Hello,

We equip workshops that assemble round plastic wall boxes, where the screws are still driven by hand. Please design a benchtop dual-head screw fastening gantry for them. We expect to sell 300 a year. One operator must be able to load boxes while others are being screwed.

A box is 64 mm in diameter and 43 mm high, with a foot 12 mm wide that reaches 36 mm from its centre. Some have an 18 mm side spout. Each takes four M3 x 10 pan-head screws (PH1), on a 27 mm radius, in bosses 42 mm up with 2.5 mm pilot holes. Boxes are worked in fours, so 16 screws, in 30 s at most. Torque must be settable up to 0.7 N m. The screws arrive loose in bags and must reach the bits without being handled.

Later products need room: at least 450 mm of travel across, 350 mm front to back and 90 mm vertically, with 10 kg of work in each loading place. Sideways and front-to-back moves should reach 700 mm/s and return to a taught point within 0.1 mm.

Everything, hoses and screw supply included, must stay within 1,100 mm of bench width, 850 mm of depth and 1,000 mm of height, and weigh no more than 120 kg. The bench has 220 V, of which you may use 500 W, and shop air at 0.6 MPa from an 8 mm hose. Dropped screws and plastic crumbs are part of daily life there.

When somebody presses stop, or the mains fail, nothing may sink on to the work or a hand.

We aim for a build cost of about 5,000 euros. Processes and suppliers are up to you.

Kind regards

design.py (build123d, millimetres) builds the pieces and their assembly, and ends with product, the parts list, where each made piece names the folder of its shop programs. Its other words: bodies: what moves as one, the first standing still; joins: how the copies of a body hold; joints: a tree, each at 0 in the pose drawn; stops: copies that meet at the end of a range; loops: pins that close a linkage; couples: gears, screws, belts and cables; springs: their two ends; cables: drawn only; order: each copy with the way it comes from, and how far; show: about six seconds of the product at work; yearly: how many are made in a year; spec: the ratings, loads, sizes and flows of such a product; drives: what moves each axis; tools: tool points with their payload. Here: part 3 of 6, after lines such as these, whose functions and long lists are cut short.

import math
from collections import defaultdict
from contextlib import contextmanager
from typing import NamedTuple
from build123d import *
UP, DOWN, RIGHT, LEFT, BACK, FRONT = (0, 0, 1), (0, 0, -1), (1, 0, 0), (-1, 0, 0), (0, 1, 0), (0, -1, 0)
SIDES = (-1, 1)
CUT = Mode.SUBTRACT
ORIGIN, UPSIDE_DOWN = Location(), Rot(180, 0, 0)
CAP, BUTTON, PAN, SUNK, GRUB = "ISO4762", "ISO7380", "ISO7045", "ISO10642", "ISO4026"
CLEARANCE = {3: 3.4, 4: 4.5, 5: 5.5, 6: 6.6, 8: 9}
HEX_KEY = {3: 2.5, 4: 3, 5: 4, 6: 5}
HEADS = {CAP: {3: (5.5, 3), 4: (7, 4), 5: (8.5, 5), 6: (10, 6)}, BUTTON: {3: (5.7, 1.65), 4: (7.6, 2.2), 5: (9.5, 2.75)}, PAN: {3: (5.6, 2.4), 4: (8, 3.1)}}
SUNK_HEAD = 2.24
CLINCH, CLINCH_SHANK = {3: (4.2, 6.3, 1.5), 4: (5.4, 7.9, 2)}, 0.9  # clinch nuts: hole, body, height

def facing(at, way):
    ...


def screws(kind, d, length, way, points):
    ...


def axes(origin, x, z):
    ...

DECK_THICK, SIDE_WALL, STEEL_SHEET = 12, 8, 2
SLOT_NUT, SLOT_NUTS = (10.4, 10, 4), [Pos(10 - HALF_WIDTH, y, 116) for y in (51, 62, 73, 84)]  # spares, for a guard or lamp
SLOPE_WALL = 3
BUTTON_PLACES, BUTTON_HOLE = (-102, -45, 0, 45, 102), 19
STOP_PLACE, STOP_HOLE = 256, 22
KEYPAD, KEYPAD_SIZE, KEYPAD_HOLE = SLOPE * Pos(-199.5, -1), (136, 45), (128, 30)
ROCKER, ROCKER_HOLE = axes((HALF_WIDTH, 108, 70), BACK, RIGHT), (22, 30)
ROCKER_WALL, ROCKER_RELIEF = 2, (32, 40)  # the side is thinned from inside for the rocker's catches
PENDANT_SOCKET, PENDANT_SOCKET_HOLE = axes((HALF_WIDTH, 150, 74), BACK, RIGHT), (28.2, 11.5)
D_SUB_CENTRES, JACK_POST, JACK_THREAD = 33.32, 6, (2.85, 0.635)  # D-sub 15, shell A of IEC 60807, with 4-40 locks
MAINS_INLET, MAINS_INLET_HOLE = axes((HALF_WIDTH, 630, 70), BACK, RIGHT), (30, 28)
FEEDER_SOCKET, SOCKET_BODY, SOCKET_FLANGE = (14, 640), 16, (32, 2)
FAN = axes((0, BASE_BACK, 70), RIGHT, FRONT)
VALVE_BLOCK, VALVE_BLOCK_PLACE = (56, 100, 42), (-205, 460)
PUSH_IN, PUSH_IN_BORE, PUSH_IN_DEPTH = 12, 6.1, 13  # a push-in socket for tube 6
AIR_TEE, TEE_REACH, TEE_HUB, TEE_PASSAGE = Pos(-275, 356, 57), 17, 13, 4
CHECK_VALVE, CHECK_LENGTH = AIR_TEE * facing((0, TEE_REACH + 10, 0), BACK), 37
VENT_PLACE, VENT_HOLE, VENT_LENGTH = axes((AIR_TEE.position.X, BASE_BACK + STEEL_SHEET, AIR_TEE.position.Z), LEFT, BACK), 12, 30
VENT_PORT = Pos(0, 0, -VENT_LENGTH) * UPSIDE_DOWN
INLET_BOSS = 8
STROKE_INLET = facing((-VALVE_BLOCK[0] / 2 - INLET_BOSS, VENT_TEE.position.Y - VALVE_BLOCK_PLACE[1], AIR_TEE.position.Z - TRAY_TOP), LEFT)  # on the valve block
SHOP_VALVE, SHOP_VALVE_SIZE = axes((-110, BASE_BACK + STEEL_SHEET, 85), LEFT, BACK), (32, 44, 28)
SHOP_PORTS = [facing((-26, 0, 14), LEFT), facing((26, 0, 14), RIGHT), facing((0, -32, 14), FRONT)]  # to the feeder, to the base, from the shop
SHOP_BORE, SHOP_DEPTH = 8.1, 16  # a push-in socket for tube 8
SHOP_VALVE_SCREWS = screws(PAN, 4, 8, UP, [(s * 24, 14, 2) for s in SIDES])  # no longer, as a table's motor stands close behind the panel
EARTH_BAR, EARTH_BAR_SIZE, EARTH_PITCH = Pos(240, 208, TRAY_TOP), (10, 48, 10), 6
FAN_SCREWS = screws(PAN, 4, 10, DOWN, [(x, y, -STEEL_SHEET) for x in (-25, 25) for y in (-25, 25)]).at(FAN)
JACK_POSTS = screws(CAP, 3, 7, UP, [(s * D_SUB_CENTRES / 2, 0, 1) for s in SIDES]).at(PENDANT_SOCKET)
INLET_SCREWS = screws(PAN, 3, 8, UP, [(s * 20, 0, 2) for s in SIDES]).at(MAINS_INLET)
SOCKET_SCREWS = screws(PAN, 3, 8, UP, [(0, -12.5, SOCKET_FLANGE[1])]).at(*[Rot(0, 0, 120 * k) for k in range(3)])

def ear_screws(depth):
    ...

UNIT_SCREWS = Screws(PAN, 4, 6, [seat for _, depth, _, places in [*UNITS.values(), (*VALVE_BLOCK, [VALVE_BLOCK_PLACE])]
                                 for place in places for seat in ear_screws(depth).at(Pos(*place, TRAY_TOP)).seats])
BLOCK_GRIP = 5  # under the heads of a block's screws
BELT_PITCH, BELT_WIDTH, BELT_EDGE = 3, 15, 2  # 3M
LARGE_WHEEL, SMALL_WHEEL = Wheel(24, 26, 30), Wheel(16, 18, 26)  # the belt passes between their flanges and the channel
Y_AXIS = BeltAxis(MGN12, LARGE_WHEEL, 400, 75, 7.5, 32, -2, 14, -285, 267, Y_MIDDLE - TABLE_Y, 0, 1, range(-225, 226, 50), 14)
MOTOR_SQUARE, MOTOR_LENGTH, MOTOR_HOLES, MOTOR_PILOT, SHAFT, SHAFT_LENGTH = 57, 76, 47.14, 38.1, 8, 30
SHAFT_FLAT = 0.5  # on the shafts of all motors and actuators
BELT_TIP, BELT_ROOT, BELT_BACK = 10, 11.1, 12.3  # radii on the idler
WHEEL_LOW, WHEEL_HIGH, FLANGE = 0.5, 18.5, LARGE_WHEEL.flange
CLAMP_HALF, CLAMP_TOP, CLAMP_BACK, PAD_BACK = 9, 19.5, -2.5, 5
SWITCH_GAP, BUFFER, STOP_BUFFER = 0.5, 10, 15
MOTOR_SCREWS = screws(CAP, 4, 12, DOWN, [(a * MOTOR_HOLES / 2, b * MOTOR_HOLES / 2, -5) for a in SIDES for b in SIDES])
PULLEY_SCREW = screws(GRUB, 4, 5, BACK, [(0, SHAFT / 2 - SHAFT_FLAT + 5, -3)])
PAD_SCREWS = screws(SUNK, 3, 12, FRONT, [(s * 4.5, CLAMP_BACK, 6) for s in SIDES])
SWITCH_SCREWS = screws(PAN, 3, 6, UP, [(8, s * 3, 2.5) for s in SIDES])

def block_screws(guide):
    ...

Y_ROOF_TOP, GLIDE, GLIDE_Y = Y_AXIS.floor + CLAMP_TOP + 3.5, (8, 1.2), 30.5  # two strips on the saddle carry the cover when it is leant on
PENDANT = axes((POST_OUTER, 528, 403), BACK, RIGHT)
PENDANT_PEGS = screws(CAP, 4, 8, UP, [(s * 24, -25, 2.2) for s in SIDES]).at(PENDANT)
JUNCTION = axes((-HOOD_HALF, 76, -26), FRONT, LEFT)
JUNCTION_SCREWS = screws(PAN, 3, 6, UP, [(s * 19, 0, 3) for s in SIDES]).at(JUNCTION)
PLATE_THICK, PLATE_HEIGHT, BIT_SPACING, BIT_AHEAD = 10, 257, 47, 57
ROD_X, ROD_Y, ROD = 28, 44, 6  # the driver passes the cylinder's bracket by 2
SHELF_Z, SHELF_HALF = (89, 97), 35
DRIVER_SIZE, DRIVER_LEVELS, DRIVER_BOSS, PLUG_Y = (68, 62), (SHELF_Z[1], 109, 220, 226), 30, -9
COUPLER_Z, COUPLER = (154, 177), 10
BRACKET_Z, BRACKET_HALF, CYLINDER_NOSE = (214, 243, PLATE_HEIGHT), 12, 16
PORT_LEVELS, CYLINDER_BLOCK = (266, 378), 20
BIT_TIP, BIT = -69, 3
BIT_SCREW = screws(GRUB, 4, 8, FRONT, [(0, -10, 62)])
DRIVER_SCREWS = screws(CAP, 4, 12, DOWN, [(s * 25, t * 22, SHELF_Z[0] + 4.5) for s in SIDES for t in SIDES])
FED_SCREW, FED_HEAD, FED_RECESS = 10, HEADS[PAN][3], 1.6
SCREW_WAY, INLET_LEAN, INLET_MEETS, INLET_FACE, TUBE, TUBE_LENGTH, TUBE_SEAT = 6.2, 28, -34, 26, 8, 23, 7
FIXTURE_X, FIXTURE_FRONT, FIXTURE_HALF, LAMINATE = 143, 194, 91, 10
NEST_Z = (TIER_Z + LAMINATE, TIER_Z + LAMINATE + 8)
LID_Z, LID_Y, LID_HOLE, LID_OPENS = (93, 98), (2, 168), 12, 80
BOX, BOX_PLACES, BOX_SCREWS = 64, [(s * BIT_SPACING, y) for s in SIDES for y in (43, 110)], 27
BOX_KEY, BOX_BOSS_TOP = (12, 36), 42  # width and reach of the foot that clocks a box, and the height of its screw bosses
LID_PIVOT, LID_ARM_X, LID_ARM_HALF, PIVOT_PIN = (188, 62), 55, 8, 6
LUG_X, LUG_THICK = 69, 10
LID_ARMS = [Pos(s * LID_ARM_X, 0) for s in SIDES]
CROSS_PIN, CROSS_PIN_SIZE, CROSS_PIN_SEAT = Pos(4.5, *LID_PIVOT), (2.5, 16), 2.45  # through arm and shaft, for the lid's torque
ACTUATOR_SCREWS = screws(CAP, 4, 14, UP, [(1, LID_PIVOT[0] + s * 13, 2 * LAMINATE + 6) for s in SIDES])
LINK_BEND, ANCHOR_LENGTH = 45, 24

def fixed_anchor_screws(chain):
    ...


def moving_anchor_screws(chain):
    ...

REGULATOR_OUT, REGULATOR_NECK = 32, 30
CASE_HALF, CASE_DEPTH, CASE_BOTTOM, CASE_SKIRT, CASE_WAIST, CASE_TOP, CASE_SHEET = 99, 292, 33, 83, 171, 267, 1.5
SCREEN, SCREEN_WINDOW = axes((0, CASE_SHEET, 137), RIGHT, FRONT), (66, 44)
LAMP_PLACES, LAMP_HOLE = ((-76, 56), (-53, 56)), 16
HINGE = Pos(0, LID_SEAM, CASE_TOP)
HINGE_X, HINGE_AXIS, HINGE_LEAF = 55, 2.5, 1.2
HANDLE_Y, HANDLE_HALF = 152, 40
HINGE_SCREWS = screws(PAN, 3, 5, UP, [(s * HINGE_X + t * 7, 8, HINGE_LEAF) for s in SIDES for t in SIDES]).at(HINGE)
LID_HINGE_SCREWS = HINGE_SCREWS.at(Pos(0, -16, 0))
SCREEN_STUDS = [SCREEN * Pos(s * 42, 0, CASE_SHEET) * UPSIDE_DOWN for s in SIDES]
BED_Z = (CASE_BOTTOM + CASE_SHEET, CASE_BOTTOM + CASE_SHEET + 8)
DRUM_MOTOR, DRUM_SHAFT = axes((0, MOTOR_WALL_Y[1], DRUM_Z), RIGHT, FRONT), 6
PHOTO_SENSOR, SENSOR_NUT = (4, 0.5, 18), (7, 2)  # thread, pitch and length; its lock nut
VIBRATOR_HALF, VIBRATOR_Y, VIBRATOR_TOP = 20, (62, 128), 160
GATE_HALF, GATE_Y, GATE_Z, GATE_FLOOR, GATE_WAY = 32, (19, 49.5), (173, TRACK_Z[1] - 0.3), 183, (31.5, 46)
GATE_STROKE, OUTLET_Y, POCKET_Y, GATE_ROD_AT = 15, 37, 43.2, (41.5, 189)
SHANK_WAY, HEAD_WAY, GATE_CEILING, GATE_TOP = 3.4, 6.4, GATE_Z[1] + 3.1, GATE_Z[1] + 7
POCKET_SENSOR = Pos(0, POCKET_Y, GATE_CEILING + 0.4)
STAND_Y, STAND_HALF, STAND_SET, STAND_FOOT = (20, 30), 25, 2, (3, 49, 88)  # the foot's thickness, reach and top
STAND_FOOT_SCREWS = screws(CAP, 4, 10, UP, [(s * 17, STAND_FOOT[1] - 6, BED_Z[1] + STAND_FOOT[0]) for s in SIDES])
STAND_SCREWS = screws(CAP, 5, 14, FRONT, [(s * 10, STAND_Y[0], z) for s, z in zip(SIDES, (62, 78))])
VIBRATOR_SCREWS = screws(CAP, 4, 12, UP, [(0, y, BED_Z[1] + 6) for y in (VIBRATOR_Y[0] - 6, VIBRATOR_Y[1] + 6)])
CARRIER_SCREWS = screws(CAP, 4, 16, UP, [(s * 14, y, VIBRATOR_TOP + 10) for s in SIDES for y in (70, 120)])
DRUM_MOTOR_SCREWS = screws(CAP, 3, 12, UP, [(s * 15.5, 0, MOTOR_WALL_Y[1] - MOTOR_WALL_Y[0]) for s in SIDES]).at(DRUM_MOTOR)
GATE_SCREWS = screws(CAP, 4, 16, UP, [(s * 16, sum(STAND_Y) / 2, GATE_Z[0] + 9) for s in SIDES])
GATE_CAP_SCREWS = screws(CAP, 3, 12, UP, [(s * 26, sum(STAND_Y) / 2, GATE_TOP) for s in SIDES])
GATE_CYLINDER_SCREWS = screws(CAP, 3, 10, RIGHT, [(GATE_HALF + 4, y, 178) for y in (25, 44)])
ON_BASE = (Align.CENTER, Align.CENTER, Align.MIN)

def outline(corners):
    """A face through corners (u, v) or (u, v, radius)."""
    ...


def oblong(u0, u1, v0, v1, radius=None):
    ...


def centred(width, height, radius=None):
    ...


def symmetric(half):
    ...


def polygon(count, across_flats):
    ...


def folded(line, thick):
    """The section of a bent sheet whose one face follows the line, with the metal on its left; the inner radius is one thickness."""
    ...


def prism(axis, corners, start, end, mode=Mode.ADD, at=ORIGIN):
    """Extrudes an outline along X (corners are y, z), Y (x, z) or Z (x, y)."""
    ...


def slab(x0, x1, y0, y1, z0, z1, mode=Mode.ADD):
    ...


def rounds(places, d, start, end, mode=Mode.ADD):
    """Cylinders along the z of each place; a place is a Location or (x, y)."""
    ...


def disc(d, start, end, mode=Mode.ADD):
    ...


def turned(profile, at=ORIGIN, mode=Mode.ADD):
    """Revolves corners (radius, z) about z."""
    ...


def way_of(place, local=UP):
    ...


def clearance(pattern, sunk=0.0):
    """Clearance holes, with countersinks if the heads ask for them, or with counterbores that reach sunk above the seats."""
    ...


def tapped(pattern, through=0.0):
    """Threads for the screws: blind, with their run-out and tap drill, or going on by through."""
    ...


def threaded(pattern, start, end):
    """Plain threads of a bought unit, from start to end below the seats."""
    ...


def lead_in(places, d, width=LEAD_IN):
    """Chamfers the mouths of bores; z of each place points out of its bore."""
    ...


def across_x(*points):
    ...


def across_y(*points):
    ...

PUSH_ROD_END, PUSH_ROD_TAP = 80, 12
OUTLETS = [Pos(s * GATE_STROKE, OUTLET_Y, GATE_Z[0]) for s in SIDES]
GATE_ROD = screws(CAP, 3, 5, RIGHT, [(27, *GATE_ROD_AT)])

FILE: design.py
def make_separator_slide():
    """Two keyholes. A screw hangs by its head in the narrow end of one, while the wide end of the other stands over an outlet."""
    with BuildPart() as part:
        slab(-GATE_STROKE, GATE_ROD.seats[0].position.X, GATE_WAY[0] + 0.04, GATE_WAY[1] - 0.04, GATE_FLOOR, GATE_Z[1] - 0.1)
        for x in (0, GATE_STROKE):
            slab(x - SHANK_WAY / 2, x + SHANK_WAY / 2, OUTLET_Y, GATE_Y[1], GATE_FLOOR, GATE_Z[1], CUT)
            rounds([(x, OUTLET_Y)], HEAD_WAY, GATE_FLOOR, GATE_Z[1], CUT)
        tapped(GATE_ROD)
    return part.part


def make_separator_cap():
    """The heads run in its channel. The channel stops one screw in the slide; as the slide moves, a branch at 25 degrees steers it to the keyhole's wide end, where it drops."""
    with BuildPart() as part:
        slab(-GATE_HALF, GATE_HALF, *GATE_Y, GATE_Z[1], GATE_TOP)
        with BuildSketch(Plane.XY.offset(GATE_Z[1])):
            for start, end in (((0, GATE_Y[1]), (0, POCKET_Y + 1)), ((-2, POCKET_Y), (2, POCKET_Y)), *[((s * 2, POCKET_Y), (s * GATE_STROKE, OUTLET_Y)) for s in SIDES]):
                SlotCenterPoint((Vector(start) + Vector(end)) / 2, end, HEAD_WAY)
        extrude(amount=GATE_CEILING - GATE_Z[1], mode=CUT)
        clearance(GATE_CAP_SCREWS)
        rounds(OUTLETS, 5, 0, GATE_TOP - GATE_Z[0], CUT)  # M5, for the blast air
        rounds([POCKET_SENSOR], PHOTO_SENSOR[0], -1, PHOTO_SENSOR[2], CUT)  # M4 x 0.5
    return part.part


def make_separator_stand():
    """It is set in its slots until the separator lies 0.3 under the track."""
    with BuildPart() as part:
        slab(-STAND_HALF, STAND_HALF, *STAND_Y, BED_Z[1] + STAND_SET + 1, GATE_Z[0])
        for seat in STAND_SCREWS.seats:
            prism("Y", centred(CLEARANCE[5], CLEARANCE[5] + 2 * STAND_SET, CLEARANCE[5] / 2), 0, STAND_Y[1] - STAND_Y[0], CUT, Pos(seat.position))
        tapped(GATE_SCREWS)
    return part.part


def make_stand_foot():
    thick, reach, top = STAND_FOOT
    with BuildPart() as part:
        prism("X", folded([(STAND_Y[1], top), (STAND_Y[1], BED_Z[1]), (reach, BED_Z[1])], thick), -STAND_HALF, STAND_HALF)
        clearance(STAND_FOOT_SCREWS)
        tapped(STAND_SCREWS, through=1)
    return part.part

# ================================================================ bought: fasteners


def make_screw(kind, d, length):
    r, tip = d / 2, 0.12 * d
    if kind == GRUB:
        top, head = 0, [(r, 0)]
    elif kind == SUNK:
        top, head = 0, [(r, r - SUNK_HEAD * r), (SUNK_HEAD * r, 0)]
    else:
        across, top = HEADS[kind][d]
        head = [(r, 0), (across / 2, 0), (across / 2, top, {CAP: 0.1, PAN: 0.6, BUTTON: 0.85}[kind] * top)]
    with BuildPart() as part:
        turned([(0, -length), (r - tip, -length), (r, tip - length), *head, (0, top)])
        if kind == PAN:
            for size in ((d, 0.22 * d), (0.22 * d, d)):
                prism("Z", centred(*size), top - 0.4 * d, top, CUT)
        else:
            prism("Z", polygon(6, HEX_KEY[d] * (1 if kind == CAP else 0.75)), top - 0.4 * d, top, CUT)
    return part.part


def make_nut(d, across, thick):
    with BuildPart() as part:
        prism("Z", polygon(6, across), 0, thick)
        turned([(d / 2, 0), (across / 2, 0), (0.6 * across, 0.06 * across), (0.6 * across, thick - 0.06 * across), (across / 2, thick), (d / 2, thick)], mode=Mode.INTERSECT)
    return part.part


def make_lock_nut(d, across, thick, height):
    with BuildPart() as part:
        add(make_nut(d, across, thick))
        turned([(d / 2, thick), (0.47 * across, thick), (0.4 * across, height), (d / 2, height)])
    return part.part


def make_slot_nut():
    with BuildPart() as part:
        prism("Y", oblong(-SLOT_NUT[0] / 2, SLOT_NUT[0] / 2, 0, SLOT_NUT[2], 1.2), -SLOT_NUT[1] / 2, SLOT_NUT[1] / 2)
        prism("Z", centred(5.6, SLOT_NUT[1], 1.5), SLOT_NUT[2], SLOT_NUT[2] + 3.5)
        disc(4, 0, SLOT_NUT[2] + 3.5, CUT)
    return part.part


def make_clinch_nut(d):
    hole, body, height = CLINCH[d]
    with BuildPart() as part:
        turned([(d / 2, -CLINCH_SHANK), (hole / 2, -CLINCH_SHANK), (hole / 2, 0), (body / 2, 0), (body / 2, height), (d / 2, height)])
    return part.part


def make_dowel(d, length):
    with BuildPart() as part:
        turned([(0, 0), (0.4 * d, 0), (d / 2, 0.1 * d), (d / 2, length - 0.1 * d), (0.4 * d, length), (0, length)])
    return part.part


def make_headed_pin(d, length):
    with BuildPart() as part:
        turned([(0, -length), (0.4 * d, -length), (d / 2, 0.1 * d - length), (d / 2, 0), (0.9 * d, 0), (0.9 * d, 0.65 * d, 0.55 * d), (0, 0.65 * d)])
    return part.part


def make_sleeve(bore, outside, length):
    with BuildPart() as part:
        disc(outside, 0, length)
        disc(bore, 0, length, CUT)
    return part.part


def make_grommet(hole, bore, flange, thick, length):
    with BuildPart() as part:
        turned([(bore / 2, -length), (hole / 2 - 0.3, -length), (hole / 2 + 0.02, 0.6 - length), (hole / 2 + 0.02, 0), (flange / 2, 0), (flange / 2, thick, thick / 2), (bore / 2, thick)])
    return part.part


def make_stud():
    with BuildPart() as part:
        disc(3, 0, 10)
    return part.part


def make_spacer(d, across, length):
    with BuildPart() as part:
        prism("Z", polygon(6, across), 0, length)
        disc(d, -5, 0)
        disc(d, length - 6, length, CUT)
    return part.part


def make_foot(top, bottom, height, stud):
    with BuildPart() as part:
        turned([(0, -stud.length), (stud.d / 2, -stud.length), (stud.d / 2, 0), (top / 2, 0), (bottom / 2, height, 2), (0, height)])
    return part.part


# ================================================================ bought: drives and guides

BELT_TOOTH, BELT_TOOTH_ROOT = 0.5, 0.95  # half widths
MOTOR_SOCKET = (MOTOR_SQUARE / 2 + 6, 0, 10 - MOTOR_LENGTH)


def make_motor(brake=0):
    corner = MOTOR_HOLES / 2 - 4.3
    with BuildPart() as part:
        prism("Z", centred(MOTOR_SQUARE, MOTOR_SQUARE, 4), -MOTOR_LENGTH, 0)
        for a in SIDES:
            for b in SIDES:
                prism("Z", [(a * corner, b * corner, 4), (a * 30, b * corner), (a * 30, b * 30), (a * corner, b * 30)], -MOTOR_LENGTH, -5, CUT)
        if brake:
            prism("Z", centred(MOTOR_SQUARE + 1, MOTOR_SQUARE + 1), brake - MOTOR_LENGTH, brake + 1 - MOTOR_LENGTH, CUT)
            disc(44, brake - MOTOR_LENGTH, brake + 1 - MOTOR_LENGTH)
        turned([(0, 0), (MOTOR_PILOT / 2, 0), (MOTOR_PILOT / 2, 1.3), (MOTOR_PILOT / 2 - 0.3, 1.6), (0, 1.6)])
        slab(MOTOR_SQUARE / 2, MOTOR_SOCKET[0], -8, 8, MOTOR_SOCKET[2] - 4, MOTOR_SOCKET[2] + 4)
        disc(SHAFT + 0.06, -20, 1.6, CUT)
        rounds(MOTOR_SCREWS.seats, 5, -5, 0, CUT)
    return part.part


def make_motor_shaft():
    with BuildPart() as part:
        turned([(0, -19.9), (SHAFT / 2, -19.9), (SHAFT / 2, SHAFT_LENGTH - 0.5), (SHAFT / 2 - 0.5, SHAFT_LENGTH), (0, SHAFT_LENGTH)])
        slab(-SHAFT, SHAFT, SHAFT / 2 - SHAFT_FLAT, SHAFT, 3, SHAFT_LENGTH, CUT)
    return part.part


def tooth(middle, outward, tip, root, play=0.0):
    """The corners of one belt tooth, as complex numbers: its middle on the centre line, and the way to the belt's back."""
    return [middle + outward * complex(radius, side * (half + play)) for radius, side, half in
            ((root, -1, BELT_TOOTH_ROOT), (tip, -1, BELT_TOOTH), (tip, 1, BELT_TOOTH), (root, 1, BELT_TOOTH_ROOT))]


def toward(degrees):
    return complex(math.cos(math.radians(degrees)), math.sin(math.radians(degrees)))


def tooth_ways(wheel, start, turns):
    return [toward(start + (k + 0.5) * 360 / wheel.teeth) for k in range(round(turns * wheel.teeth))]


def make_pulley(wheel):
    with BuildPart() as part:
        disc(18, -6.5, WHEEL_LOW)
        for low in (WHEEL_LOW, WHEEL_HIGH - 1):
            disc(wheel.flange, low, low + 1)
        corners = [p for way in tooth_ways(wheel, 0, 1) for p in tooth(-wheel.offset * way, way, BELT_TIP - 0.1, BELT_ROOT - 0.05, 0.05)]
        prism("Z", [(p.real, p.imag) for p in corners], WHEEL_LOW + 1, WHEEL_HIGH - 1)
        disc(SHAFT, -6.5, WHEEL_HIGH, CUT)
        threaded(PULLEY_SCREW, -1, 6)
    return part.part


def make_belt(axis):
    span, offset = axis.idler - axis.motor, axis.wheel.offset
    motor, run = complex(axis.motor, offset), [(k + 0.5) * BELT_PITCH for k in range(round(span / BELT_PITCH))]
    free = toward(-90 - 2 * math.degrees(math.atan(offset / span)))  # outward from the run that has no clamp
    teeth = [*[(motor + free * complex(-offset, s), free) for s in run], *[(axis.idler, way) for way in tooth_ways(LARGE_WHEEL, -90, 0.5)],
             *[(axis.idler - s, 1j) for s in run], *[(motor - offset * way, way) for way in tooth_ways(axis.wheel, 90, 0.5)]]
    backs = [(motor, BELT_BACK - offset), (complex(axis.idler), BELT_BACK)]
    tangents = [centre + radius * way for way, ends in ((free, backs), (1j, backs[::-1])) for centre, radius in ends]
    with BuildPart() as part:
        prism("Z", [(p.real, p.imag) for p in tangents], BELT_EDGE, BELT_EDGE + BELT_WIDTH)
        for centre, radius in backs:
            rounds([(centre.real, centre.imag)], 2 * radius, BELT_EDGE, BELT_EDGE + BELT_WIDTH)
        prism("Z", [(p.real, p.imag) for place in teeth for p in tooth(*place, BELT_TIP, BELT_ROOT)], BELT_EDGE, BELT_EDGE + BELT_WIDTH, CUT)
    return part.part


def make_clamp_pad():
    teeth = [p for k in range(2, -4, -1) for p in tooth((k + 0.5) * BELT_PITCH, 1j, BELT_TIP - 0.1, BELT_ROOT, 0.05)]
    with BuildPart() as part:
        prism("Z", [(-CLAMP_HALF, PAD_BACK), (CLAMP_HALF, PAD_BACK), (CLAMP_HALF, BELT_ROOT), *[(p.real, p.imag) for p in teeth], (-CLAMP_HALF, BELT_ROOT)], BELT_EDGE, BELT_EDGE + BELT_WIDTH)
        threaded(PAD_SCREWS, 0, BELT_ROOT - CLAMP_BACK)
    return part.part


def rail_section(guide, play=0.0):
    half, top = guide.rail[0] / 2 + play, guide.rail[1] + play
    return symmetric([(half, 0), (half, top - 4), (half - 0.9, top - 3), (half - 0.9, top - 2.5), (half, top - 1.5), (half, top)])


def make_rail(guide, length):
    _, height, pitch = guide.rail
    count = int(length / 2 // pitch)
    with BuildPart() as part:
        prism("X", rail_section(guide), -length / 2, length / 2)
        holes = [(k * pitch, 0) for k in range(-count, count + 1)]
        rounds(holes, 3.5, 0, height, CUT)
        rounds(holes, 6, height - 4.5, height, CUT)
    return part.part


def make_block(guide):
    length, width, top, gap = guide.block
    with BuildPart() as part:
        slab(-length / 2, length / 2, 0.4 - width / 2, width / 2 - 0.4, gap, top - 0.4)
        slab(6 - length / 2, length / 2 - 6, -width / 2, width / 2, gap, top)
        prism("X", rail_section(guide, 0.03), -length / 2, length / 2, CUT)
        threaded(block_screws(guide), BLOCK_GRIP, BLOCK_GRIP + guide.holes[2])
    return part.part


def make_home_switch():
    with BuildPart() as part:
        slab(0, 5, -6, 6, 0, 15)
        slab(5, 11, -6, 6, 0, 2.5)
        slab(0, 5, -1.5, 1.5, 7, 15, CUT)
        clearance(SWITCH_SCREWS)
    return part.part


def make_buffer(length, stud):
    with BuildPart() as part:
        turned([(0, -stud), (2, -stud), (2, 0), (BUFFER / 2, 0), (BUFFER / 2, length, 1), (0, length)])
    return part.part


def make_glide_strip():
    with BuildPart() as part:
        prism("Z", centred(Y_AXIS.saddle - 2, GLIDE[0], 2), 0, GLIDE[1])
    return part.part


# ================================================================ bought: drag chains

LINK_PIN, LINK_WALL = 5, 2


def outer_cheeks(chain, end):
    """Round about the origin, with the eyes for the pins before them."""
    w, h = chain.half_width, chain.half_height
    for s in SIDES:
        prism("Y", [(-h, -h, h), (end, -h), (end, h), (-h, h, h)], s * (w - LINK_WALL), s * w)
        slab(h + 0.3, end, s * (w - 2 * LINK_WALL - 0.2), s * w, -h, h)
    rounds(across_y((0, 0)), LINK_PIN + 0.2, -w, w, CUT)


def inner_cheeks(chain, start, pin):
    w, h = chain.half_width, chain.half_height
    for s in SIDES:
        prism("Y", [(start, -h), (pin + h, -h, h), (pin + h, h, h), (start, h)], s * (w - 2 * LINK_WALL - 0.2), s * (w - LINK_WALL - 0.2))
        rounds(across_y((pin, 0)), LINK_PIN, s * (w - LINK_WALL - 0.2), s * (w - 0.2))


def make_link(chain):
    h, room = chain.half_height, chain.half_width - 2 * LINK_WALL - 0.2
    with BuildPart() as part:
        outer_cheeks(chain, chain.pitch - h - 0.3)
        inner_cheeks(chain, h + 0.3, chain.pitch)
        for side, gap in zip(SIDES, (0.3, 4.5) if chain.closed else (6, 6)):
            slab(gap, chain.pitch - gap, 0.2 - room, room - 0.2, side * (h - 1.2), side * h)
            slab(h + 0.3, chain.pitch - gap, -room, room, side * (h - 1.2), side * h)
    return part.part


def make_fixed_anchor(chain):
    w, h = chain.half_width, chain.half_height
    with BuildPart() as part:
        inner_cheeks(chain, -ANCHOR_LENGTH, 0)
        slab(-ANCHOR_LENGTH, -h - 0.3, -w, w, -h - 0.5, 2.5 - h)
        slab(-ANCHOR_LENGTH, -6, -4.5, 4.5, -h - 0.5, 2.5 - h)
        clearance(fixed_anchor_screws(chain))
    return part.part


def make_moving_anchor(chain):
    w, h = chain.half_width, chain.half_height
    with BuildPart() as part:
        outer_cheeks(chain, ANCHOR_LENGTH)
        slab(h + 0.3, ANCHOR_LENGTH, -w, w, -h - 0.5, 2.5 - h)
        slab(6, ANCHOR_LENGTH, -4.5, 4.5, -h - 0.5, 2.5 - h)
        clearance(moving_anchor_screws(chain))
    return part.part


# ================================================================ bought: head

CHUCK_Z, BIT_SHANK, PLUG_Z = (50, 57, 67), (4, 40, 75), (243, 294)
CYLINDER_Z = (243, PLATE_HEIGHT, 276, 371, 385, 397)
ADJUSTER_Z, THROTTLE_PORT = (444, 452, 478), (22, 0, 11)
PISTON_ROD_END = COUPLER_Z[1] - PUSH_ROD_TAP + 2
BARREL, REED, REED_Z = 17.5, (3, 14.5), (346, 366)  # a reed switch behind each barrel reports that the bit is up
RING_SENSOR = (32, 38, 17)  # across, from the hole to the tail, thick


def driver_outline(shrink=0.0):
    x, y = DRIVER_SIZE[0] / 2 - shrink, DRIVER_SIZE[1] / 2 - shrink
    return symmetric([(x - 3, -y, 1.5), (x, 3 - y, 1.5), (x, y - 3, 1.5), (x - 3, y, 1.5)])


def make_driver_case():
    with BuildPart() as part:
        prism("Z", driver_outline(), *DRIVER_LEVELS[1:3])
        with Locations((0, 0, DRIVER_LEVELS[1])), GridLocations(DRIVER_SIZE[0], 4, 2, 12):
            Box(1.6, 1.6, DRIVER_LEVELS[2] - DRIVER_LEVELS[1], align=ON_BASE, mode=CUT)
    return part.part


def make_driver_foot():
    with BuildPart() as part:
        prism("Z", driver_outline(), *DRIVER_LEVELS[:2])
        threaded(DRIVER_SCREWS, 3.5, 13.5)
    return part.part


def make_driver_cap():
    with BuildPart() as part:
        prism("Z", driver_outline(), *DRIVER_LEVELS[2:])
        chamfer(part.edges().group_by(Axis.Z)[-1], 0.8)
    return part.part


def make_driver_boss():
    with BuildPart() as part:
        turned([(6.03, CHUCK_Z[2] + 0.3), (DRIVER_BOSS / 2 - 1, CHUCK_Z[2] + 0.3), (DRIVER_BOSS / 2 - 0.02, CHUCK_Z[2] + 1.3), (DRIVER_BOSS / 2 - 0.02, 75), (DRIVER_BOSS / 2 - 0.5, 75.4),
                (DRIVER_BOSS / 2 - 0.02, 75.8), (DRIVER_BOSS / 2 - 0.02, SHELF_Z[1]), (6.03, SHELF_Z[1])])
    return part.part


def make_driver_socket():
    with BuildPart() as part:
        prism("Z", polygon(6, 19), 0, 4)
        turned([(0, 4), (8, 4), (8, 7), (9.5, 7, 0.5), (9.5, 15, 0.5), (8, 15), (8, PLUG_Z[0] - DRIVER_LEVELS[3]), (0, PLUG_Z[0] - DRIVER_LEVELS[3])])
    return part.part


def make_driver_plug():
    length = PLUG_Z[1] - PLUG_Z[0]
    ribs = [corner for k in range(5) for corner in ((6 - 0.2 * k, 26 + 5 * k), (6 - 0.2 * k, 29 + 5 * k), (4.6, 29 + 5 * k), (4.6, 31 + 5 * k))]
    with BuildPart() as part:
        turned([(0, 0), (7.5, 0, 1), (7.5, 22, 2), *ribs, (0, length)])
    return part.part


def make_spindle():
    d, _, top = BIT_SHANK
    with BuildPart() as part:
        turned([(0, CHUCK_Z[0]), (6, CHUCK_Z[0], 0.5), (6, CHUCK_Z[1]), (10, CHUCK_Z[1], 1), (10, CHUCK_Z[2]), (6, CHUCK_Z[2]), (6, SHELF_Z[1] - 0.1), (0, SHELF_Z[1] - 0.1)])
        disc(d, CHUCK_Z[0], top, CUT)
        slab(1, d, -d / 2, d / 2, top - 6, top)
        threaded(BIT_SCREW, -1, 10)
    return part.part


def make_bit():
    """A half-moon shank of 4, and a PH1 point."""
    d, low, top = BIT_SHANK
    with BuildPart() as part:
        turned([(0, BIT_TIP), (0.5, BIT_TIP), (BIT / 2, BIT_TIP + 2.2), (BIT / 2, low - 2), (d / 2, low), (d / 2, top), (0, top)])
        slab(1, d, -d / 2, d / 2, top - 6, top, CUT)
        with Locations((0, 0, BIT_TIP)), GridLocations(2.6, 2.6, 2, 2):
            Box(2, 2, 4, align=ON_BASE, mode=CUT)
    return part.part


def cylinder_ports():
    return screws(CAP, 5, 4, RIGHT, [(CYLINDER_BLOCK / 2, 0, z) for z in PORT_LEVELS])


def make_cylinder():
    nose, foot, barrel, head, top, stub = CYLINDER_Z
    half = CYLINDER_BLOCK / 2
    block = symmetric([(half - 2.5, -half), (half, 2.5 - half), (half, half - 2.5), (half - 2.5, half)])
    with BuildPart() as part:
        disc(CYLINDER_NOSE, nose, stub)
        prism("Z", block, foot, barrel)
        disc(BARREL, barrel, head)
        prism("Z", block, head, top)
        prism("Z", polygon(6, 22), top, top + 6)
        disc(ROD + 0.06, nose, stub, CUT)
        threaded(cylinder_ports(), 0, 5)
    return part.part


def make_reed_switch():
    half, back = REED
    with BuildPart() as part:
        slab(-half, half, 0, back, *REED_Z)
        disc(BARREL, *REED_Z, CUT)
    return part.part


def make_switch_band():
    """Drawn tight round the barrel and the switch."""
    half, back = REED
    lean = math.atan2(back, half) - math.acos(BARREL / 2 / math.hypot(half, back))
    with BuildPart() as part:
        with BuildSketch(mode=Mode.PRIVATE) as held:
            Circle(BARREL / 2)
            add(outline(symmetric([(BARREL / 2 * math.cos(lean), BARREL / 2 * math.sin(lean)), (half, back)])))
        with BuildSketch(Plane.XY.offset(sum(REED_Z) / 2)):
            add(offset(held.sketch, 0.3, mode=Mode.PRIVATE))
            add(held.sketch, mode=CUT)
        extrude(amount=3, both=True)
    return part.part


def make_piston_rod():
    """With the sleeve and lock nut that set its stroke."""
    sleeve, nut, end = ADJUSTER_Z
    with BuildPart() as part:
        turned([(0, PISTON_ROD_END), (ROD / 2, PISTON_ROD_END), (ROD / 2, CYLINDER_Z[5]), (7.5, CYLINDER_Z[5], 0.5), (7.5, sleeve, 0.5), (ROD / 2, sleeve), (ROD / 2, end, 0.6), (0, end)])
        prism("Z", polygon(6, 13), sleeve, nut)
    return part.part


def make_throttle():
    reach, _, height = THROTTLE_PORT
    with BuildPart() as part:
        turned([(0, -4), (2.5, -4), (2.5, 0), (4, 0), (4, 4), (5.5, 4, 1), (5.5, 18, 1), (2, 18), (2, 26), (4, 26, 0.5), (4, 30, 0.5), (0, 30)])
        prism("Z", polygon(6, 8), 19, 21.5)
        turned([(0, 0), (3.5, 0), (3.5, 7), (5, 8), (5, reach - 3), (3.5, reach - 3), (3.5, reach - 1.5), (5, reach - 1.5), (5, reach), (0, reach)], facing((0, 0, height), RIGHT))
    return part.part


def make_ring_sensor():
    half, tail, thick = RING_SENSOR[0] / 2, RING_SENSOR[1], RING_SENSOR[2] / 2
    with BuildPart() as part:
        prism("Z", [(-half, -half, half), (tail, -half, 2), (tail, half, 2), (-half, half, half)], -thick, thick)
        prism("Z", [(2 - half, 2 - half, half - 2), (tail - 11, 2 - half, 2), (tail - 11, half - 2, 2), (2 - half, half - 2, half - 2)], thick - 0.6, thick, CUT)
        disc(TUBE + 0.2, -thick, thick, CUT)
        rounds([(tail - 5.5, s * 10) for s in SIDES], 4.5, -thick, thick, CUT)
    return part.part


def make_junction():
    with BuildPart() as part:
        prism("Z", centred(48, 20, 3), 0, 3)
        prism("Z", centred(28, 20, 2), 3, 16)
        clearance(JUNCTION_SCREWS.inside(JUNCTION))
    return part.part


# ================================================================ bought: controls and electrics

KEY_PITCH, KEY_ROW, KEYPAD_RISE = 14.5, 12.3, 3
BLUE_KEYS = [(-50, KEY_ROW), *[(-50 + k * KEY_PITCH, -KEY_ROW) for k in range(4)], *[(7.5 + k * KEY_PITCH, row) for k in range(4) for row in (0, KEY_ROW)]]
GREEN_KEYS, DISPLAY = [(-50, 0), (14.5, -KEY_ROW), (44, -KEY_ROW)], (-22.5, 4)
BUTTON_DEPTH, STOP_DEPTH, KEYPAD_DEPTH, ROCKER_DEPTH, SOCKET_DEPTH, INLET_DEPTH = 28, 35, 20, 24, 14, 40
PENDANT_THICK, PENDANT_LENGTH, KEYHOLE = 27, 213, 10
PLUG_LENGTH, PLUG_EAR, LEDGE = 46, 8, (10, 14)


def barbs(hole, wall):
    """The catches of a snap-in unit, behind a wall."""
    for s in SIDES:
        prism("Y", [(s * (hole[0] / 2 - 0.5), -wall), (s * (hole[0] / 2 + 0.5), -wall), (s * (hole[0] / 2 - 0.5), -wall - 5)], -5, 5)


def make_keypad():
    with BuildPart() as part:
        prism("Z", centred(*KEYPAD_SIZE, 4), 0, KEYPAD_RISE)
        fillet(part.edges().group_by(Axis.Z)[-1], 1.2)
        prism("Z", centred(KEYPAD_SIZE[0] - 6, KEYPAD_SIZE[1] - 6, 2), KEYPAD_RISE - 1, KEYPAD_RISE, CUT)
        prism("Z", centred(KEYPAD_HOLE[0] - 0.2, KEYPAD_HOLE[1] - 0.2, 3.5), -KEYPAD_DEPTH, 0)
        barbs(KEYPAD_HOLE, SLOPE_WALL)
    return part.part


def make_tile(width, height, thick):
    with BuildPart() as part:
        prism("Z", centred(width, height, 2), 0, thick)
    return part.part


def make_button():
    r = BUTTON_HOLE / 2
    with BuildPart() as part:
        turned([(0, -BUTTON_DEPTH), (r, -BUTTON_DEPTH), (r, 0), (11, 0), (11, 0.8), (9.5, 2.2), (7.8, 2.2), (7.8, 1), (6.5, 1), (6.5, 2.4, 0.5), (0, 2.4)])
    return part.part


def make_stop_collar():
    with BuildPart() as part:
        turned([(0, -16), (STOP_HOLE / 2, -16), (STOP_HOLE / 2, 0), (15, 0), (15, 11, 1.5), (12, 11), (12, 17), (0, 17)])
    return part.part


def make_stop_knob():
    with BuildPart() as part:
        turned([(0, 17), (19, 17, 1), (19, 27, 3), (11, 29.5), (11, 29), (0, 29)])
    return part.part


def make_stop_contacts():
    with BuildPart() as part:
        prism("Z", centred(30, 29, 2), -STOP_DEPTH, -SLOPE_WALL)
        disc(STOP_HOLE, -17, -SLOPE_WALL, CUT)
    return part.part


def make_rocker():
    with BuildPart() as part:
        prism("Z", centred(ROCKER_HOLE[0] + 4, ROCKER_HOLE[1] + 4, 1.5), 0, 2)
        prism("X", [(-12, 2), (12, 2), (12, 7), (0, 3.5), (-12, 3)], -9, 9)
        prism("Z", centred(ROCKER_HOLE[0] - 0.7, ROCKER_HOLE[1] - 0.7), -ROCKER_DEPTH, 0)
        barbs(ROCKER_HOLE, ROCKER_WALL)
    return part.part


def make_pendant_socket():
    with BuildPart() as part:
        prism("Z", centred(39.1, 12.5, 1), 0, 1)
        prism("Z", centred(27.5, 10.7, 3.5), -SOCKET_DEPTH, 0)
        prism("Z", symmetric([(11.2, -3.95, 2.5), (12.6, 3.95, 2.5)]), 1, 1 + JACK_POST)
        rounds(JACK_POSTS.inside(PENDANT_SOCKET).seats, 3.05, -1, 0, CUT)
    return part.part


def make_jack_post():
    with BuildPart() as part:
        prism("Z", polygon(6, 4.75), 0, JACK_POST)
        disc(JACK_POSTS.d, -JACK_POSTS.length, 0)
        disc(JACK_THREAD[0], 1, JACK_POST, CUT)
    return part.part


def make_thumbscrew():
    with BuildPart() as part:
        turned([(0, -PLUG_EAR - 4), (JACK_THREAD[0] / 2, -PLUG_EAR - 4), (JACK_THREAD[0] / 2, 0), (2, 0), (2, 16), (3, 16), (3, 27, 1), (0, 27)])
    return part.part


def make_pendant_plug():
    with BuildPart() as part:
        prism("Y", symmetric([(13, 7, 1), (13, 26, 4), (6, 36, 2), (6, 38)]), -7.5, 7.5)
        disc(9, 38, PLUG_LENGTH)
        prism("Z", centred(40, 15, 2), 1 + JACK_POST, 1 + JACK_POST + PLUG_EAR)
        rounds(JACK_POSTS.inside(PENDANT_SOCKET).seats, 3.1, JACK_POST, JACK_POST + PLUG_EAR, CUT)
    return part.part


def make_ferrite():
    with BuildPart() as part:
        turned([(2.6, -18), (4.5, -18), (4.5, -14), (8, -14, 2), (8, 14, 2), (4.5, 14), (4.5, 18), (2.6, 18)])
    return part.part


def make_mains_inlet():
    """IEC 60320 C14."""
    with BuildPart() as part:
        prism("Z", centred(50, 32, 4), 0, 2)
        prism("Z", centred(MAINS_INLET_HOLE[0] - 0.4, MAINS_INLET_HOLE[1] - 0.4, 3.5), -INLET_DEPTH, 0)
        prism("Z", symmetric([(12.2, -4.5, 1), (12.2, 7), (7.5, 11.8)]), -15, 2, CUT)
        for x, y in ((-7, 1), (7, 1), (0, 5)):
            slab(x - 1, x + 1, y - 2, y + 2, -15, -1)
        clearance(INLET_SCREWS.inside(MAINS_INLET))
    return part.part


def make_pendant():
    with BuildPart() as part:
        shape = symmetric([(57.5, 0, 8), (57.5, -87, 10), (40, -104, 10), (40, -PENDANT_LENGTH, 12)])
        prism("Z", shape, 0.1, PENDANT_THICK)
        fillet(part.edges().group_by(Axis.Z)[-1], 4)
        with BuildSketch(Plane.XY.offset(PENDANT_THICK / 2)):  # the seam of its two shells
            Rectangle(120, 2 * PENDANT_LENGTH + 4)
            add(offset(outline(shape), -0.6, mode=Mode.PRIVATE), mode=CUT)
        extrude(amount=0.8, mode=CUT)
        prism("Z", oblong(-45, 45, -76, -10, 2), PENDANT_THICK - 1, PENDANT_THICK, CUT)
        for seat in PENDANT_PEGS.inside(PENDANT).seats:
            x, y, z = seat.position
            prism("Z", oblong(x - 2, x + 2, y - KEYHOLE, y + 2, 2), 0, z, CUT)
            prism("Z", oblong(x - 4, x + 4, y - KEYHOLE - 4, y + 4, 4), z, z + 5, CUT)
            rounds([(x, y - KEYHOLE)], 8, 0, z, CUT)
        with Locations((0, -152, PENDANT_THICK)), GridLocations(14, 14, 4, 7):
            Box(10, 9, 1.2)
    return part.part


def make_unit(width, depth, height):
    """A cased unit with two fixing ears, and a ledge of terminals at each end."""
    with BuildPart() as part:
        prism("X", symmetric([(depth / 2, 0), (depth / 2, LEDGE[1]), (depth / 2 - LEDGE[0], LEDGE[1]), (depth / 2 - LEDGE[0], height)]), -width / 2, width / 2)
        slab(-8, 8, -depth / 2 - 10, depth / 2 + 10, 0, 2)
        with Locations((0, 0, height)), GridLocations(12, 0, int(width // 14), 1):
            Box(3, depth - 4 * LEDGE[0], 4, mode=CUT)
        clearance(ear_screws(depth))
    return part.part


def make_ring_terminal():
    with BuildPart() as part:
        prism("Z", [(-4.5, 4.5, 4.5), (-4.5, -9), (4.5, -9), (4.5, 4.5, 4.5)], 0, 1)
        rounds(across_y((0, 2.5)), 5, -16, -6)
        disc(4.3, 0, 1, CUT)
    return part.part


def earth_way(k):
    return Pos(0, EARTH_PITCH * (k - 3.5), EARTH_BAR_SIZE[2])


def make_earth_bar():
    width, depth, height = EARTH_BAR_SIZE
    with BuildPart() as part:
        prism("Z", centred(width, depth), 0, height)
        prism("Z", centred(width, depth + 20), 0, 2)
        rounds([earth_way(k) for k in range(8)], 3.5, -6, 0, CUT)
        clearance(ear_screws(depth))
    return part.part


def make_fan():
    with BuildPart() as part:
        prism("Z", centred(60, 60, 4), 0, 15)
        disc(57, 0, 15, CUT)
        disc(26, 1, 15)
        with Locations((0, 0, 8)), PolarLocations(20.5, 7):
            Box(17, 12, 1, rotation=(40, 0, 0))
        threaded(FAN_SCREWS.inside(FAN), 2, 17)
    return part.part


def make_feeder_socket():
    """GX16 with a round flange, and its plug."""
    with BuildPart() as part:
        turned([(0, 0), (8, 0), (8, 5), (9.5, 5, 0.5), (9.5, 14, 0.5), (7.5, 14), (7.5, 26), (5, 30), (5, 36), (0, 36)])
        slab(-8, 8, -3, 3, 30, 35)
        disc(SOCKET_BODY, -DECK_THICK - 4, 0)
        disc(SOCKET_FLANGE[0], 0, SOCKET_FLANGE[1])
        clearance(SOCKET_SCREWS)
    return part.part


# ================================================================ bought: air

REGULATOR_PORT, UNION_ENDS = -24, (-20, 14)
REGULATOR_OUTLET = facing((REGULATOR_OUT, 28, REGULATOR_PORT), (-0.6, 0.55, -0.55))
REGULATOR_BRANCH = 24
REGULATOR_INLET, INLET_THREAD = axes((REGULATOR_OUT, -20, REGULATOR_PORT), DOWN, FRONT), (13.16, 9, 1.337)  # G1/4: diameter, length, pitch


def make_regulator():
    """Its inlet is G1/4."""
    with BuildPart() as part:
        prism("Z", centred(40, 40, 7), -40, -STEEL_SHEET, at=Pos(REGULATOR_OUT, 0))
        turned([(0, -46), (18, -46), (18, -40), (REGULATOR_NECK / 2, -40), (REGULATOR_NECK / 2, 8), (0, 8)], Pos(REGULATOR_OUT, 0))
        rounds(across_y((REGULATOR_OUT, REGULATOR_PORT)), 15, 20, 35)
        turned([(0, 0), (6, 0), (6, 10), (7, 11), (7, REGULATOR_BRANCH), (0, REGULATOR_BRANCH)], REGULATOR_OUTLET)
        rounds([REGULATOR_INLET], INLET_THREAD[0], -INLET_THREAD[1] - 2, 0, CUT)
        rounds(across_x((0, REGULATOR_PORT)), 11, 52, 61)
        turned([(0, 61), (20, 61, 2), (20, 84), (18.5, 84), (18.5, 82), (0, 82)], facing((0, 0, REGULATOR_PORT), RIGHT))
    return part.part

def make_inlet_elbow():
    """It swivels, and takes an 8 mm tube from below, clear of the post."""
    d, length, _ = INLET_THREAD
    with BuildPart() as part:
        prism("Z", polygon(6, 17), 0, 5)
        turned([(0, -length), (d / 2, -length), (d / 2, 5), (7, 5), (7, 22, 3), (0, 22)])
        rounds(across_x((0, 14)), 13.5, 0, 24)
        rounds(across_x((0, 14)), 8.1, 8, 24, CUT)
    return part.part


def make_filter_element():
    with BuildPart() as part:
        turned([(0, -46), (0, -64), (11, -64), (11, -62), (8, -59), (8, -46)])
    return part.part


def make_regulator_knob():
    with BuildPart() as part:
        turned([(0, 8), (14, 8), (14, 22), (13, 23), (12.5, 40, 2), (0, 40)])
        with Locations((0, 0, 24)), PolarLocations(13.6, 12):
            Cylinder(1.4, 16, align=ON_BASE, mode=CUT)
    return part.part


def make_regulator_ring():
    with BuildPart() as part:
        turned([(REGULATOR_NECK / 2, 0), (18.5, 0), (18.5, 7, 1.5), (REGULATOR_NECK / 2, 7)])
    return part.part


def make_bowl():
    with BuildPart() as part:
        turned([(0, -85), (15, -85, 8), (15.5, -46), (13, -46), (12.5, -82, 6), (0, -82)])
    return part.part


def make_drain():
    with BuildPart() as part:
        turned([(0, -100), (5, -100), (5, -89), (7, -89), (7, -85), (0, -85)])
    return part.part


def make_union():
    low, top = UNION_ENDS
    with BuildPart() as part:
        turned([(0, low), (4.4, low), (4.4, -DECK_THICK), (5, -DECK_THICK), (5, top - 3), (3.5, top - 3), (3.5, top - 1.5), (5, top - 1.5), (5, top), (0, top)])
        prism("Z", polygon(6, 14), 0, 4)
        disc(4.1, low, top, CUT)
    return part.part


TEE_PORTS = [facing(Vector(way) * TEE_REACH, way) for way in (LEFT, RIGHT, BACK)]  # from the regulator, to the dump valve, to the check valve
CHECK_PORTS = [UPSIDE_DOWN, Pos(0, 0, CHECK_LENGTH)]  # in, out


def push_in_sockets(mouths):
    rounds(mouths, PUSH_IN_BORE, -PUSH_IN_DEPTH, 0, CUT)
    lead_in(mouths, PUSH_IN_BORE)


def make_air_tee():
    with BuildPart() as part:
        Box(TEE_HUB, TEE_HUB, TEE_HUB)
        rounds(TEE_PORTS, PUSH_IN, TEE_HUB / 2 - TEE_REACH, 0)
        for port, length in zip(TEE_PORTS[1:], (2 * TEE_REACH, TEE_REACH)):  # the run, then the branch
            rounds([port], TEE_PASSAGE, -length, 0, CUT)
        push_in_sockets(TEE_PORTS)
    return part.part


def make_check_valve():
    """Air passes along z, and not back."""
    with BuildPart() as part:
        turned([(0, 0), (PUSH_IN / 2, 0, 1), (PUSH_IN / 2, CHECK_LENGTH, 1), (0, CHECK_LENGTH)])
        push_in_sockets(CHECK_PORTS)
    return part.part


def make_vent_button():
    """Pressed, it lets out the air that the check valve holds."""
    with BuildPart() as part:
        turned([(0, -VENT_LENGTH), (VENT_HOLE / 2, -VENT_LENGTH), (VENT_HOLE / 2, 0), (8, 0), (8, 3), (4, 3), (4, 7, 1), (0, 7)])
        push_in_sockets([VENT_PORT])
    return part.part


def make_shop_valve():
    """Shut, it vents the tubes to both regulators, and a padlock goes through its knob."""
    width, height, depth = SHOP_VALVE_SIZE
    with BuildPart() as part:
        prism("Z", centred(width, height, 3), 0, depth)
        prism("Z", oblong(-30, 30, 7, 21, 3), 0, 2)
        rounds(SHOP_PORTS, 14, -15, 0)
        disc(24, depth, depth + 6)
        slab(-4, 4, -11, 11, depth + 6, depth + 16)
        rounds(across_x((0, depth + 11)), 6, -4, 4, CUT)
        rounds(SHOP_PORTS, SHOP_BORE, -SHOP_DEPTH, 0, CUT)
        clearance(SHOP_VALVE_SCREWS)
    return part.part


def make_valve_block():
    """A blocking disc parts its supply: the two stroke valves in front have an inlet of their own."""
    manifold = make_unit(*VALVE_BLOCK)
    with BuildPart() as part:
        add(manifold)
        rounds([STROKE_INLET], PUSH_IN, -INLET_BOSS, 0)
        push_in_sockets([STROKE_INLET])
    return part.part


def make_inline_throttle():
    with BuildPart() as part:
        turned([(2.05, -17), (5, -17, 1), (5, 17, 1), (2.05, 17)])
        turned([(0, 3), (5, 3), (5, 13, 1), (2, 13), (2, 17), (3.5, 17), (3.5, 21), (0, 21)], facing((0, 0, 0), RIGHT))
    return part.part


def make_elbow():
    with BuildPart() as part:
        turned([(0, -3.5), (2.5, -3.5), (2.5, 0), (4.5, 0), (4.5, 13, 2), (0, 13)])
        rounds(across_y((0, 8)), 8, 0, 16)
    return part.part


# ================================================================ bought: fixtures

ACTUATOR_X, ACTUATOR_HALF, ACTUATOR_PORTS = (8, 44), 16, ((26, 44), (26, 56))


def make_actuator():
    y, z = LID_PIVOT
    with BuildPart() as part:
        slab(-6, ACTUATOR_X[1], y - 18, y + 18, 2 * LAMINATE, 2 * LAMINATE + 6)
        prism("X", [(y - ACTUATOR_HALF, 2 * LAMINATE), (y + ACTUATOR_HALF, 2 * LAMINATE), (y + ACTUATOR_HALF, z + ACTUATOR_HALF, ACTUATOR_HALF), (y - ACTUATOR_HALF, z + ACTUATOR_HALF, ACTUATOR_HALF)], *ACTUATOR_X)
        rounds(across_y(*ACTUATOR_PORTS), 9, y, y + ACTUATOR_HALF + 8)
        rounds(across_x(LID_PIVOT), PIVOT_PIN + 0.06, 20, ACTUATOR_X[1], CUT)
        clearance(ACTUATOR_SCREWS)
    return part.part


LID_SWITCH = (0, 18)  # on the actuator's tail: where it ends, and its diameter


def make_lid_switch():
    with BuildPart() as part:
        rounds(across_x(LID_PIVOT), LID_SWITCH[1], LID_SWITCH[0], ACTUATOR_X[0])
    return part.part


def make_actuator_shaft():
    y, z = LID_PIVOT
    with BuildPart() as part:
        rounds(across_x(LID_PIVOT), PIVOT_PIN, 20.1, LUG_X + LUG_THICK / 2)
        slab(LID_ARM_X - LID_ARM_HALF, LID_ARM_X + LID_ARM_HALF, y + PIVOT_PIN / 2 - SHAFT_FLAT, y + PIVOT_PIN, z - PIVOT_PIN, z + PIVOT_PIN, CUT)
        rounds([LID_ARMS[1] * CROSS_PIN], CROSS_PIN_SIZE[0], -PIVOT_PIN, PIVOT_PIN, CUT)
    return part.part


def make_wall_box(spouts):
    height = LID_Z[0] - NEST_Z[0]
    bosses = [(BOX_SCREWS * math.cos(k * math.pi / 2), BOX_SCREWS * math.sin(k * math.pi / 2)) for k in range(4)]
    with BuildPart() as part:
        turned([(0, 0), (BOX / 2, 0, 2), (BOX / 2, height), (0, height)])
        prism("Z", oblong(0, BOX_KEY[1], -BOX_KEY[0] / 2, BOX_KEY[0] / 2, 5.5), 2, NEST_Z[1] - NEST_Z[0])
        if spouts:
            rounds([Rot(0, 0, turn) * facing((0, 0, 22), RIGHT) for turn in spouts], 18, 0, BOX / 2 + 9)
            rounds([Rot(0, 0, turn) * facing((0, 0, 22), RIGHT) for turn in spouts], 15, BOX / 2, BOX / 2 + 9, CUT)
            with Locations((0, 0, 12)), PolarLocations(BOX / 2, 8, 22.5):
                Box(2, 2, height - 12, align=ON_BASE)
        disc(BOX - 3, 1.5, height, CUT)
        rounds(bosses, 8, 1.5, BOX_BOSS_TOP)
        rounds(bosses, 2.5, BOX_BOSS_TOP - FED_SCREW - 2, BOX_BOSS_TOP, CUT)
        lead_in([Pos(x, y, BOX_BOSS_TOP) for x, y in bosses], 2.5)
    return part.part


# ================================================================ bought: feeder

HANDLE_HEIGHT, HANDLE_ROD, HINGE_HALF = 33, 8, 12
GATE_CYLINDER_END = 66


def make_hinge_leaf(moving):
    way = -1 if moving else 1
    spans = [(-4.9, 4.9)] if moving else [(-HINGE_HALF, -5), (5, HINGE_HALF)]
    with BuildPart() as part:
        slab(-HINGE_HALF, HINGE_HALF, way * (HINGE_AXIS + 0.1), way * 13, 0, HINGE_LEAF)
        for span in spans:
            rounds(across_x((0, HINGE_AXIS)), 2 * HINGE_AXIS - 0.2, *span)
            slab(*span, way * 0.6, way * 3, 0, HINGE_LEAF)
        rounds(across_x((0, HINGE_AXIS)), 2.1 if moving else 2, -5, 5, CUT if moving else Mode.ADD)
        clearance((LID_HINGE_SCREWS if moving else HINGE_SCREWS).inside(HINGE * Pos(HINGE_X, 0)))
    return part.part


def make_handle():
    top = HANDLE_HEIGHT - HANDLE_ROD / 2
    with BuildPart() as part:
        with BuildLine(Plane.XZ) as path:
            FilletPolyline((-HANDLE_HALF, 0), (-HANDLE_HALF, top), (HANDLE_HALF, top), (HANDLE_HALF, 0), radius=10)
        with BuildSketch():
            with Locations((-HANDLE_HALF, 0)):
                Circle(HANDLE_ROD / 2)
        sweep(path=path.line)
        rounds([(s * HANDLE_HALF, 0) for s in SIDES], 13, 0, 8)
        rounds([(s * HANDLE_HALF, 0) for s in SIDES], 4, 0, 8, CUT)
        rounds(across_y(*[(s * HANDLE_HALF, 4) for s in SIDES]), 4, -7, -5, CUT)  # the sunk heads of the grub screws in its feet
    return part.part


def make_knob():
    with BuildPart() as part:
        turned([(0, -6), (2, -6), (2, 0), (5, 0), (4, 8), (7, 10, 1), (7, 17, 3), (0, 17)])
    return part.part


def make_touch_screen():
    with BuildPart() as part:
        slab(-36, 36, -25, 25, -14, 0)
        slab(-47, 47, -6, 6, -2, 0)
        prism("Z", centred(SCREEN_WINDOW[0] - 0.6, SCREEN_WINDOW[1] - 0.6, 1), 0, 1)
        rounds([SCREEN.inverse() * stud for stud in SCREEN_STUDS], CLEARANCE[3], 0, 5, CUT)
    return part.part


def make_lamp():
    with BuildPart() as part:
        turned([(0, -22), (LAMP_HOLE / 2, -22), (LAMP_HOLE / 2, 0), (9.5, 0), (9.5, 2), (8, 2), (8, 8, 4), (0, 8)])
    return part.part


def make_blanking_plug(hole):
    r, grip = hole / 2, CASE_SHEET
    with BuildPart() as part:
        turned([(0, 0), (r - 1, 0), (r - 1, -grip - 3), (r - 0.4, -grip - 3), (r + 0.4, -grip), (r - 0.05, -grip), (r - 0.05, 0), (r + 1.5, 0), (r + 1.5, 1.2, 0.9), (0, 1.2)])
    return part.part


def make_vibrator():
    (front, back), low, half = VIBRATOR_Y, BED_Z[1], VIBRATOR_HALF
    with BuildPart() as part:
        slab(-8, 8, front - 12, back + 12, low, low + 6)
        slab(-half, half, front, back, low, low + 55)
        slab(-14, 14, front + 18, back - 18, low + 55, VIBRATOR_TOP - 22)
        for y in (front + 1, back - 11):
            prism("X", [(y, low + 55), (y + 1.5, low + 55), (y + 10, VIBRATOR_TOP - 14), (y + 8.5, VIBRATOR_TOP - 14)], 2 - half, half - 2)
        slab(-half, half, front, back, VIBRATOR_TOP - 14, VIBRATOR_TOP)
        clearance(VIBRATOR_SCREWS)
        threaded(CARRIER_SCREWS, 10, 18)
    return part.part


def make_gear_motor():
    with BuildPart() as part:
        prism("Z", oblong(-20, 20, -30, 16, 3), -24, 0)
        disc(12, 0, 3)
        rounds(across_y((0, -12)), 22, -62, -30)
        disc(DRUM_SHAFT + 0.06, -10, 3, CUT)
        threaded(DRUM_MOTOR_SCREWS.inside(DRUM_MOTOR), 8, 14)
    return part.part


def make_gear_motor_shaft():
    with BuildPart() as part:
        disc(DRUM_SHAFT, -9.9, 22)
        slab(-3, 3, DRUM_SHAFT / 2 - SHAFT_FLAT, 3, 6, 22, CUT)
    return part.part


def make_separator_cylinder():
    y, z = GATE_ROD_AT
    with BuildPart() as part:
        slab(GATE_HALF, GATE_HALF + 4, *GATE_Y, GATE_Z[0], z + 7)
        slab(GATE_HALF + 4, GATE_CYLINDER_END, y - 7, y + 7, z - 7, z + 7)
        rounds(across_x(GATE_ROD_AT), 4.06, GATE_HALF, GATE_CYLINDER_END - 4, CUT)
        clearance(GATE_CYLINDER_SCREWS)
    return part.part


def make_photo_sensor():
    with BuildPart() as part:
        disc(PHOTO_SENSOR[0], 0, PHOTO_SENSOR[2])
    return part.part


def make_separator_rod():
    with BuildPart() as part:
        turned([(0, -GATE_ROD.length), (1.5, -GATE_ROD.length), (1.5, 0), (2, 0), (2, 34), (0, 34)])
    return part.part


# ================================================================ putting it together
# Each call places copies, gives them to a body and adds a step to the order.

PLACES, BODIES, STEPS, SCREW_SIZES = defaultdict(list), defaultdict(list, frame=[]), [[]], {}
JOINS, JOINTS, STOPS, LOOPS, COUPLES, SPRINGS, DRIVES, CHAINS = [], [], [], [], [], [], [], {}
SCREW_NAMES = {CAP: "Cap screw", BUTTON: "Button screw", PAN: "Pan screw", SUNK: "Countersunk screw", GRUB: "Set screw"}
HALF_TURN = Rot(0, 0, 180)
LOADING = Y_AXIS.carriage - Y_AXIS.travel / 2 + 5  # a table stands here, in front of the head, while its lid is open


def xyz(vector):
    return [round(v, 4) + 0.0 for v in Vector(vector)]


def place(name, body, at):
    PLACES[name].append(at)
    BODIES[body].append(f"{name}-{len(PLACES[name])}")
    return BODIES[body][-1]


def put(copies, way, travel):
    STEPS[-1].append({"put": copies, "from": xyz(way), "travel": travel} if STEPS[-1] else {"put": copies})


def fit(name, body, places=ORIGIN, way=UP, travel=40):
    """Copies of one piece, each coming in from way in its own frame. Gives the copy, or the list of them."""
    single, copies, by_way = isinstance(places, Location), [], defaultdict(list)
    for at in [places] if single else places:
        copies.append(place(name, body, at))
        by_way[tuple(xyz(way_of(at, way)))].append(copies[-1])
    for direction, together in by_way.items():
        put(together, direction, travel)
    return copies[0] if single else copies


def fit_unit(parts, at=ORIGIN, way=UP, travel=40):
    """The parts (name, body) or (name, body, place) of one bought unit."""
    copies = [place(name, body, at * (local[0] if local else ORIGIN)) for name, body, *local in parts]
    put(copies, way_of(at, way), travel)
    return copies


def fasten(pattern, body, *frames, deep=0):
    name = f"{SCREW_NAMES[pattern.kind]} M{pattern.d}x{pattern.length}"
    SCREW_SIZES[name] = pattern[:3]
    return fit(name, body, pattern.at(*frames or [ORIGIN]).seats, UP, pattern.length + deep + 6)


@contextmanager
def group(name, way, travel):
    STEPS.append([])
    yield
    steps = STEPS.pop()
    STEPS[-1].append({"group": name, "steps": steps})
    STEPS[-1].append({"put": [f"@{name}"], "from": xyz(way), "travel": travel})


def join(copies, other, how):
    JOINS.extend([copy, other, how] for copy in ([copies] if isinstance(copies, str) else copies))


def joint(name, kind, on, at, axis, span=None, moves=None, **words):
    JOINTS.append({"name": name, "type": kind, "on": on, "moves": moves or name, "at": xyz(at.position), "axis": xyz(way_of(at, axis)), **({"range": list(span)} if span else {}), **words})


def drive(name, by, rated, peak, speed, **words):
    DRIVES.append({"joint": name, "by": by, "rated": rated, "peak": peak, "speed": speed, **words})


def fit_clinch_nuts(pattern, body, wall, sheet):
    """Behind a sheet, whose far face lies wall below the screws' seats."""
    join(fit(f"Clinch nut M{pattern.d}", body, [behind(seat, wall) for seat in pattern.seats], travel=6), sheet, "press")  # as with clinch studs and standoffs, the sheet flows into an undercut before it is coated
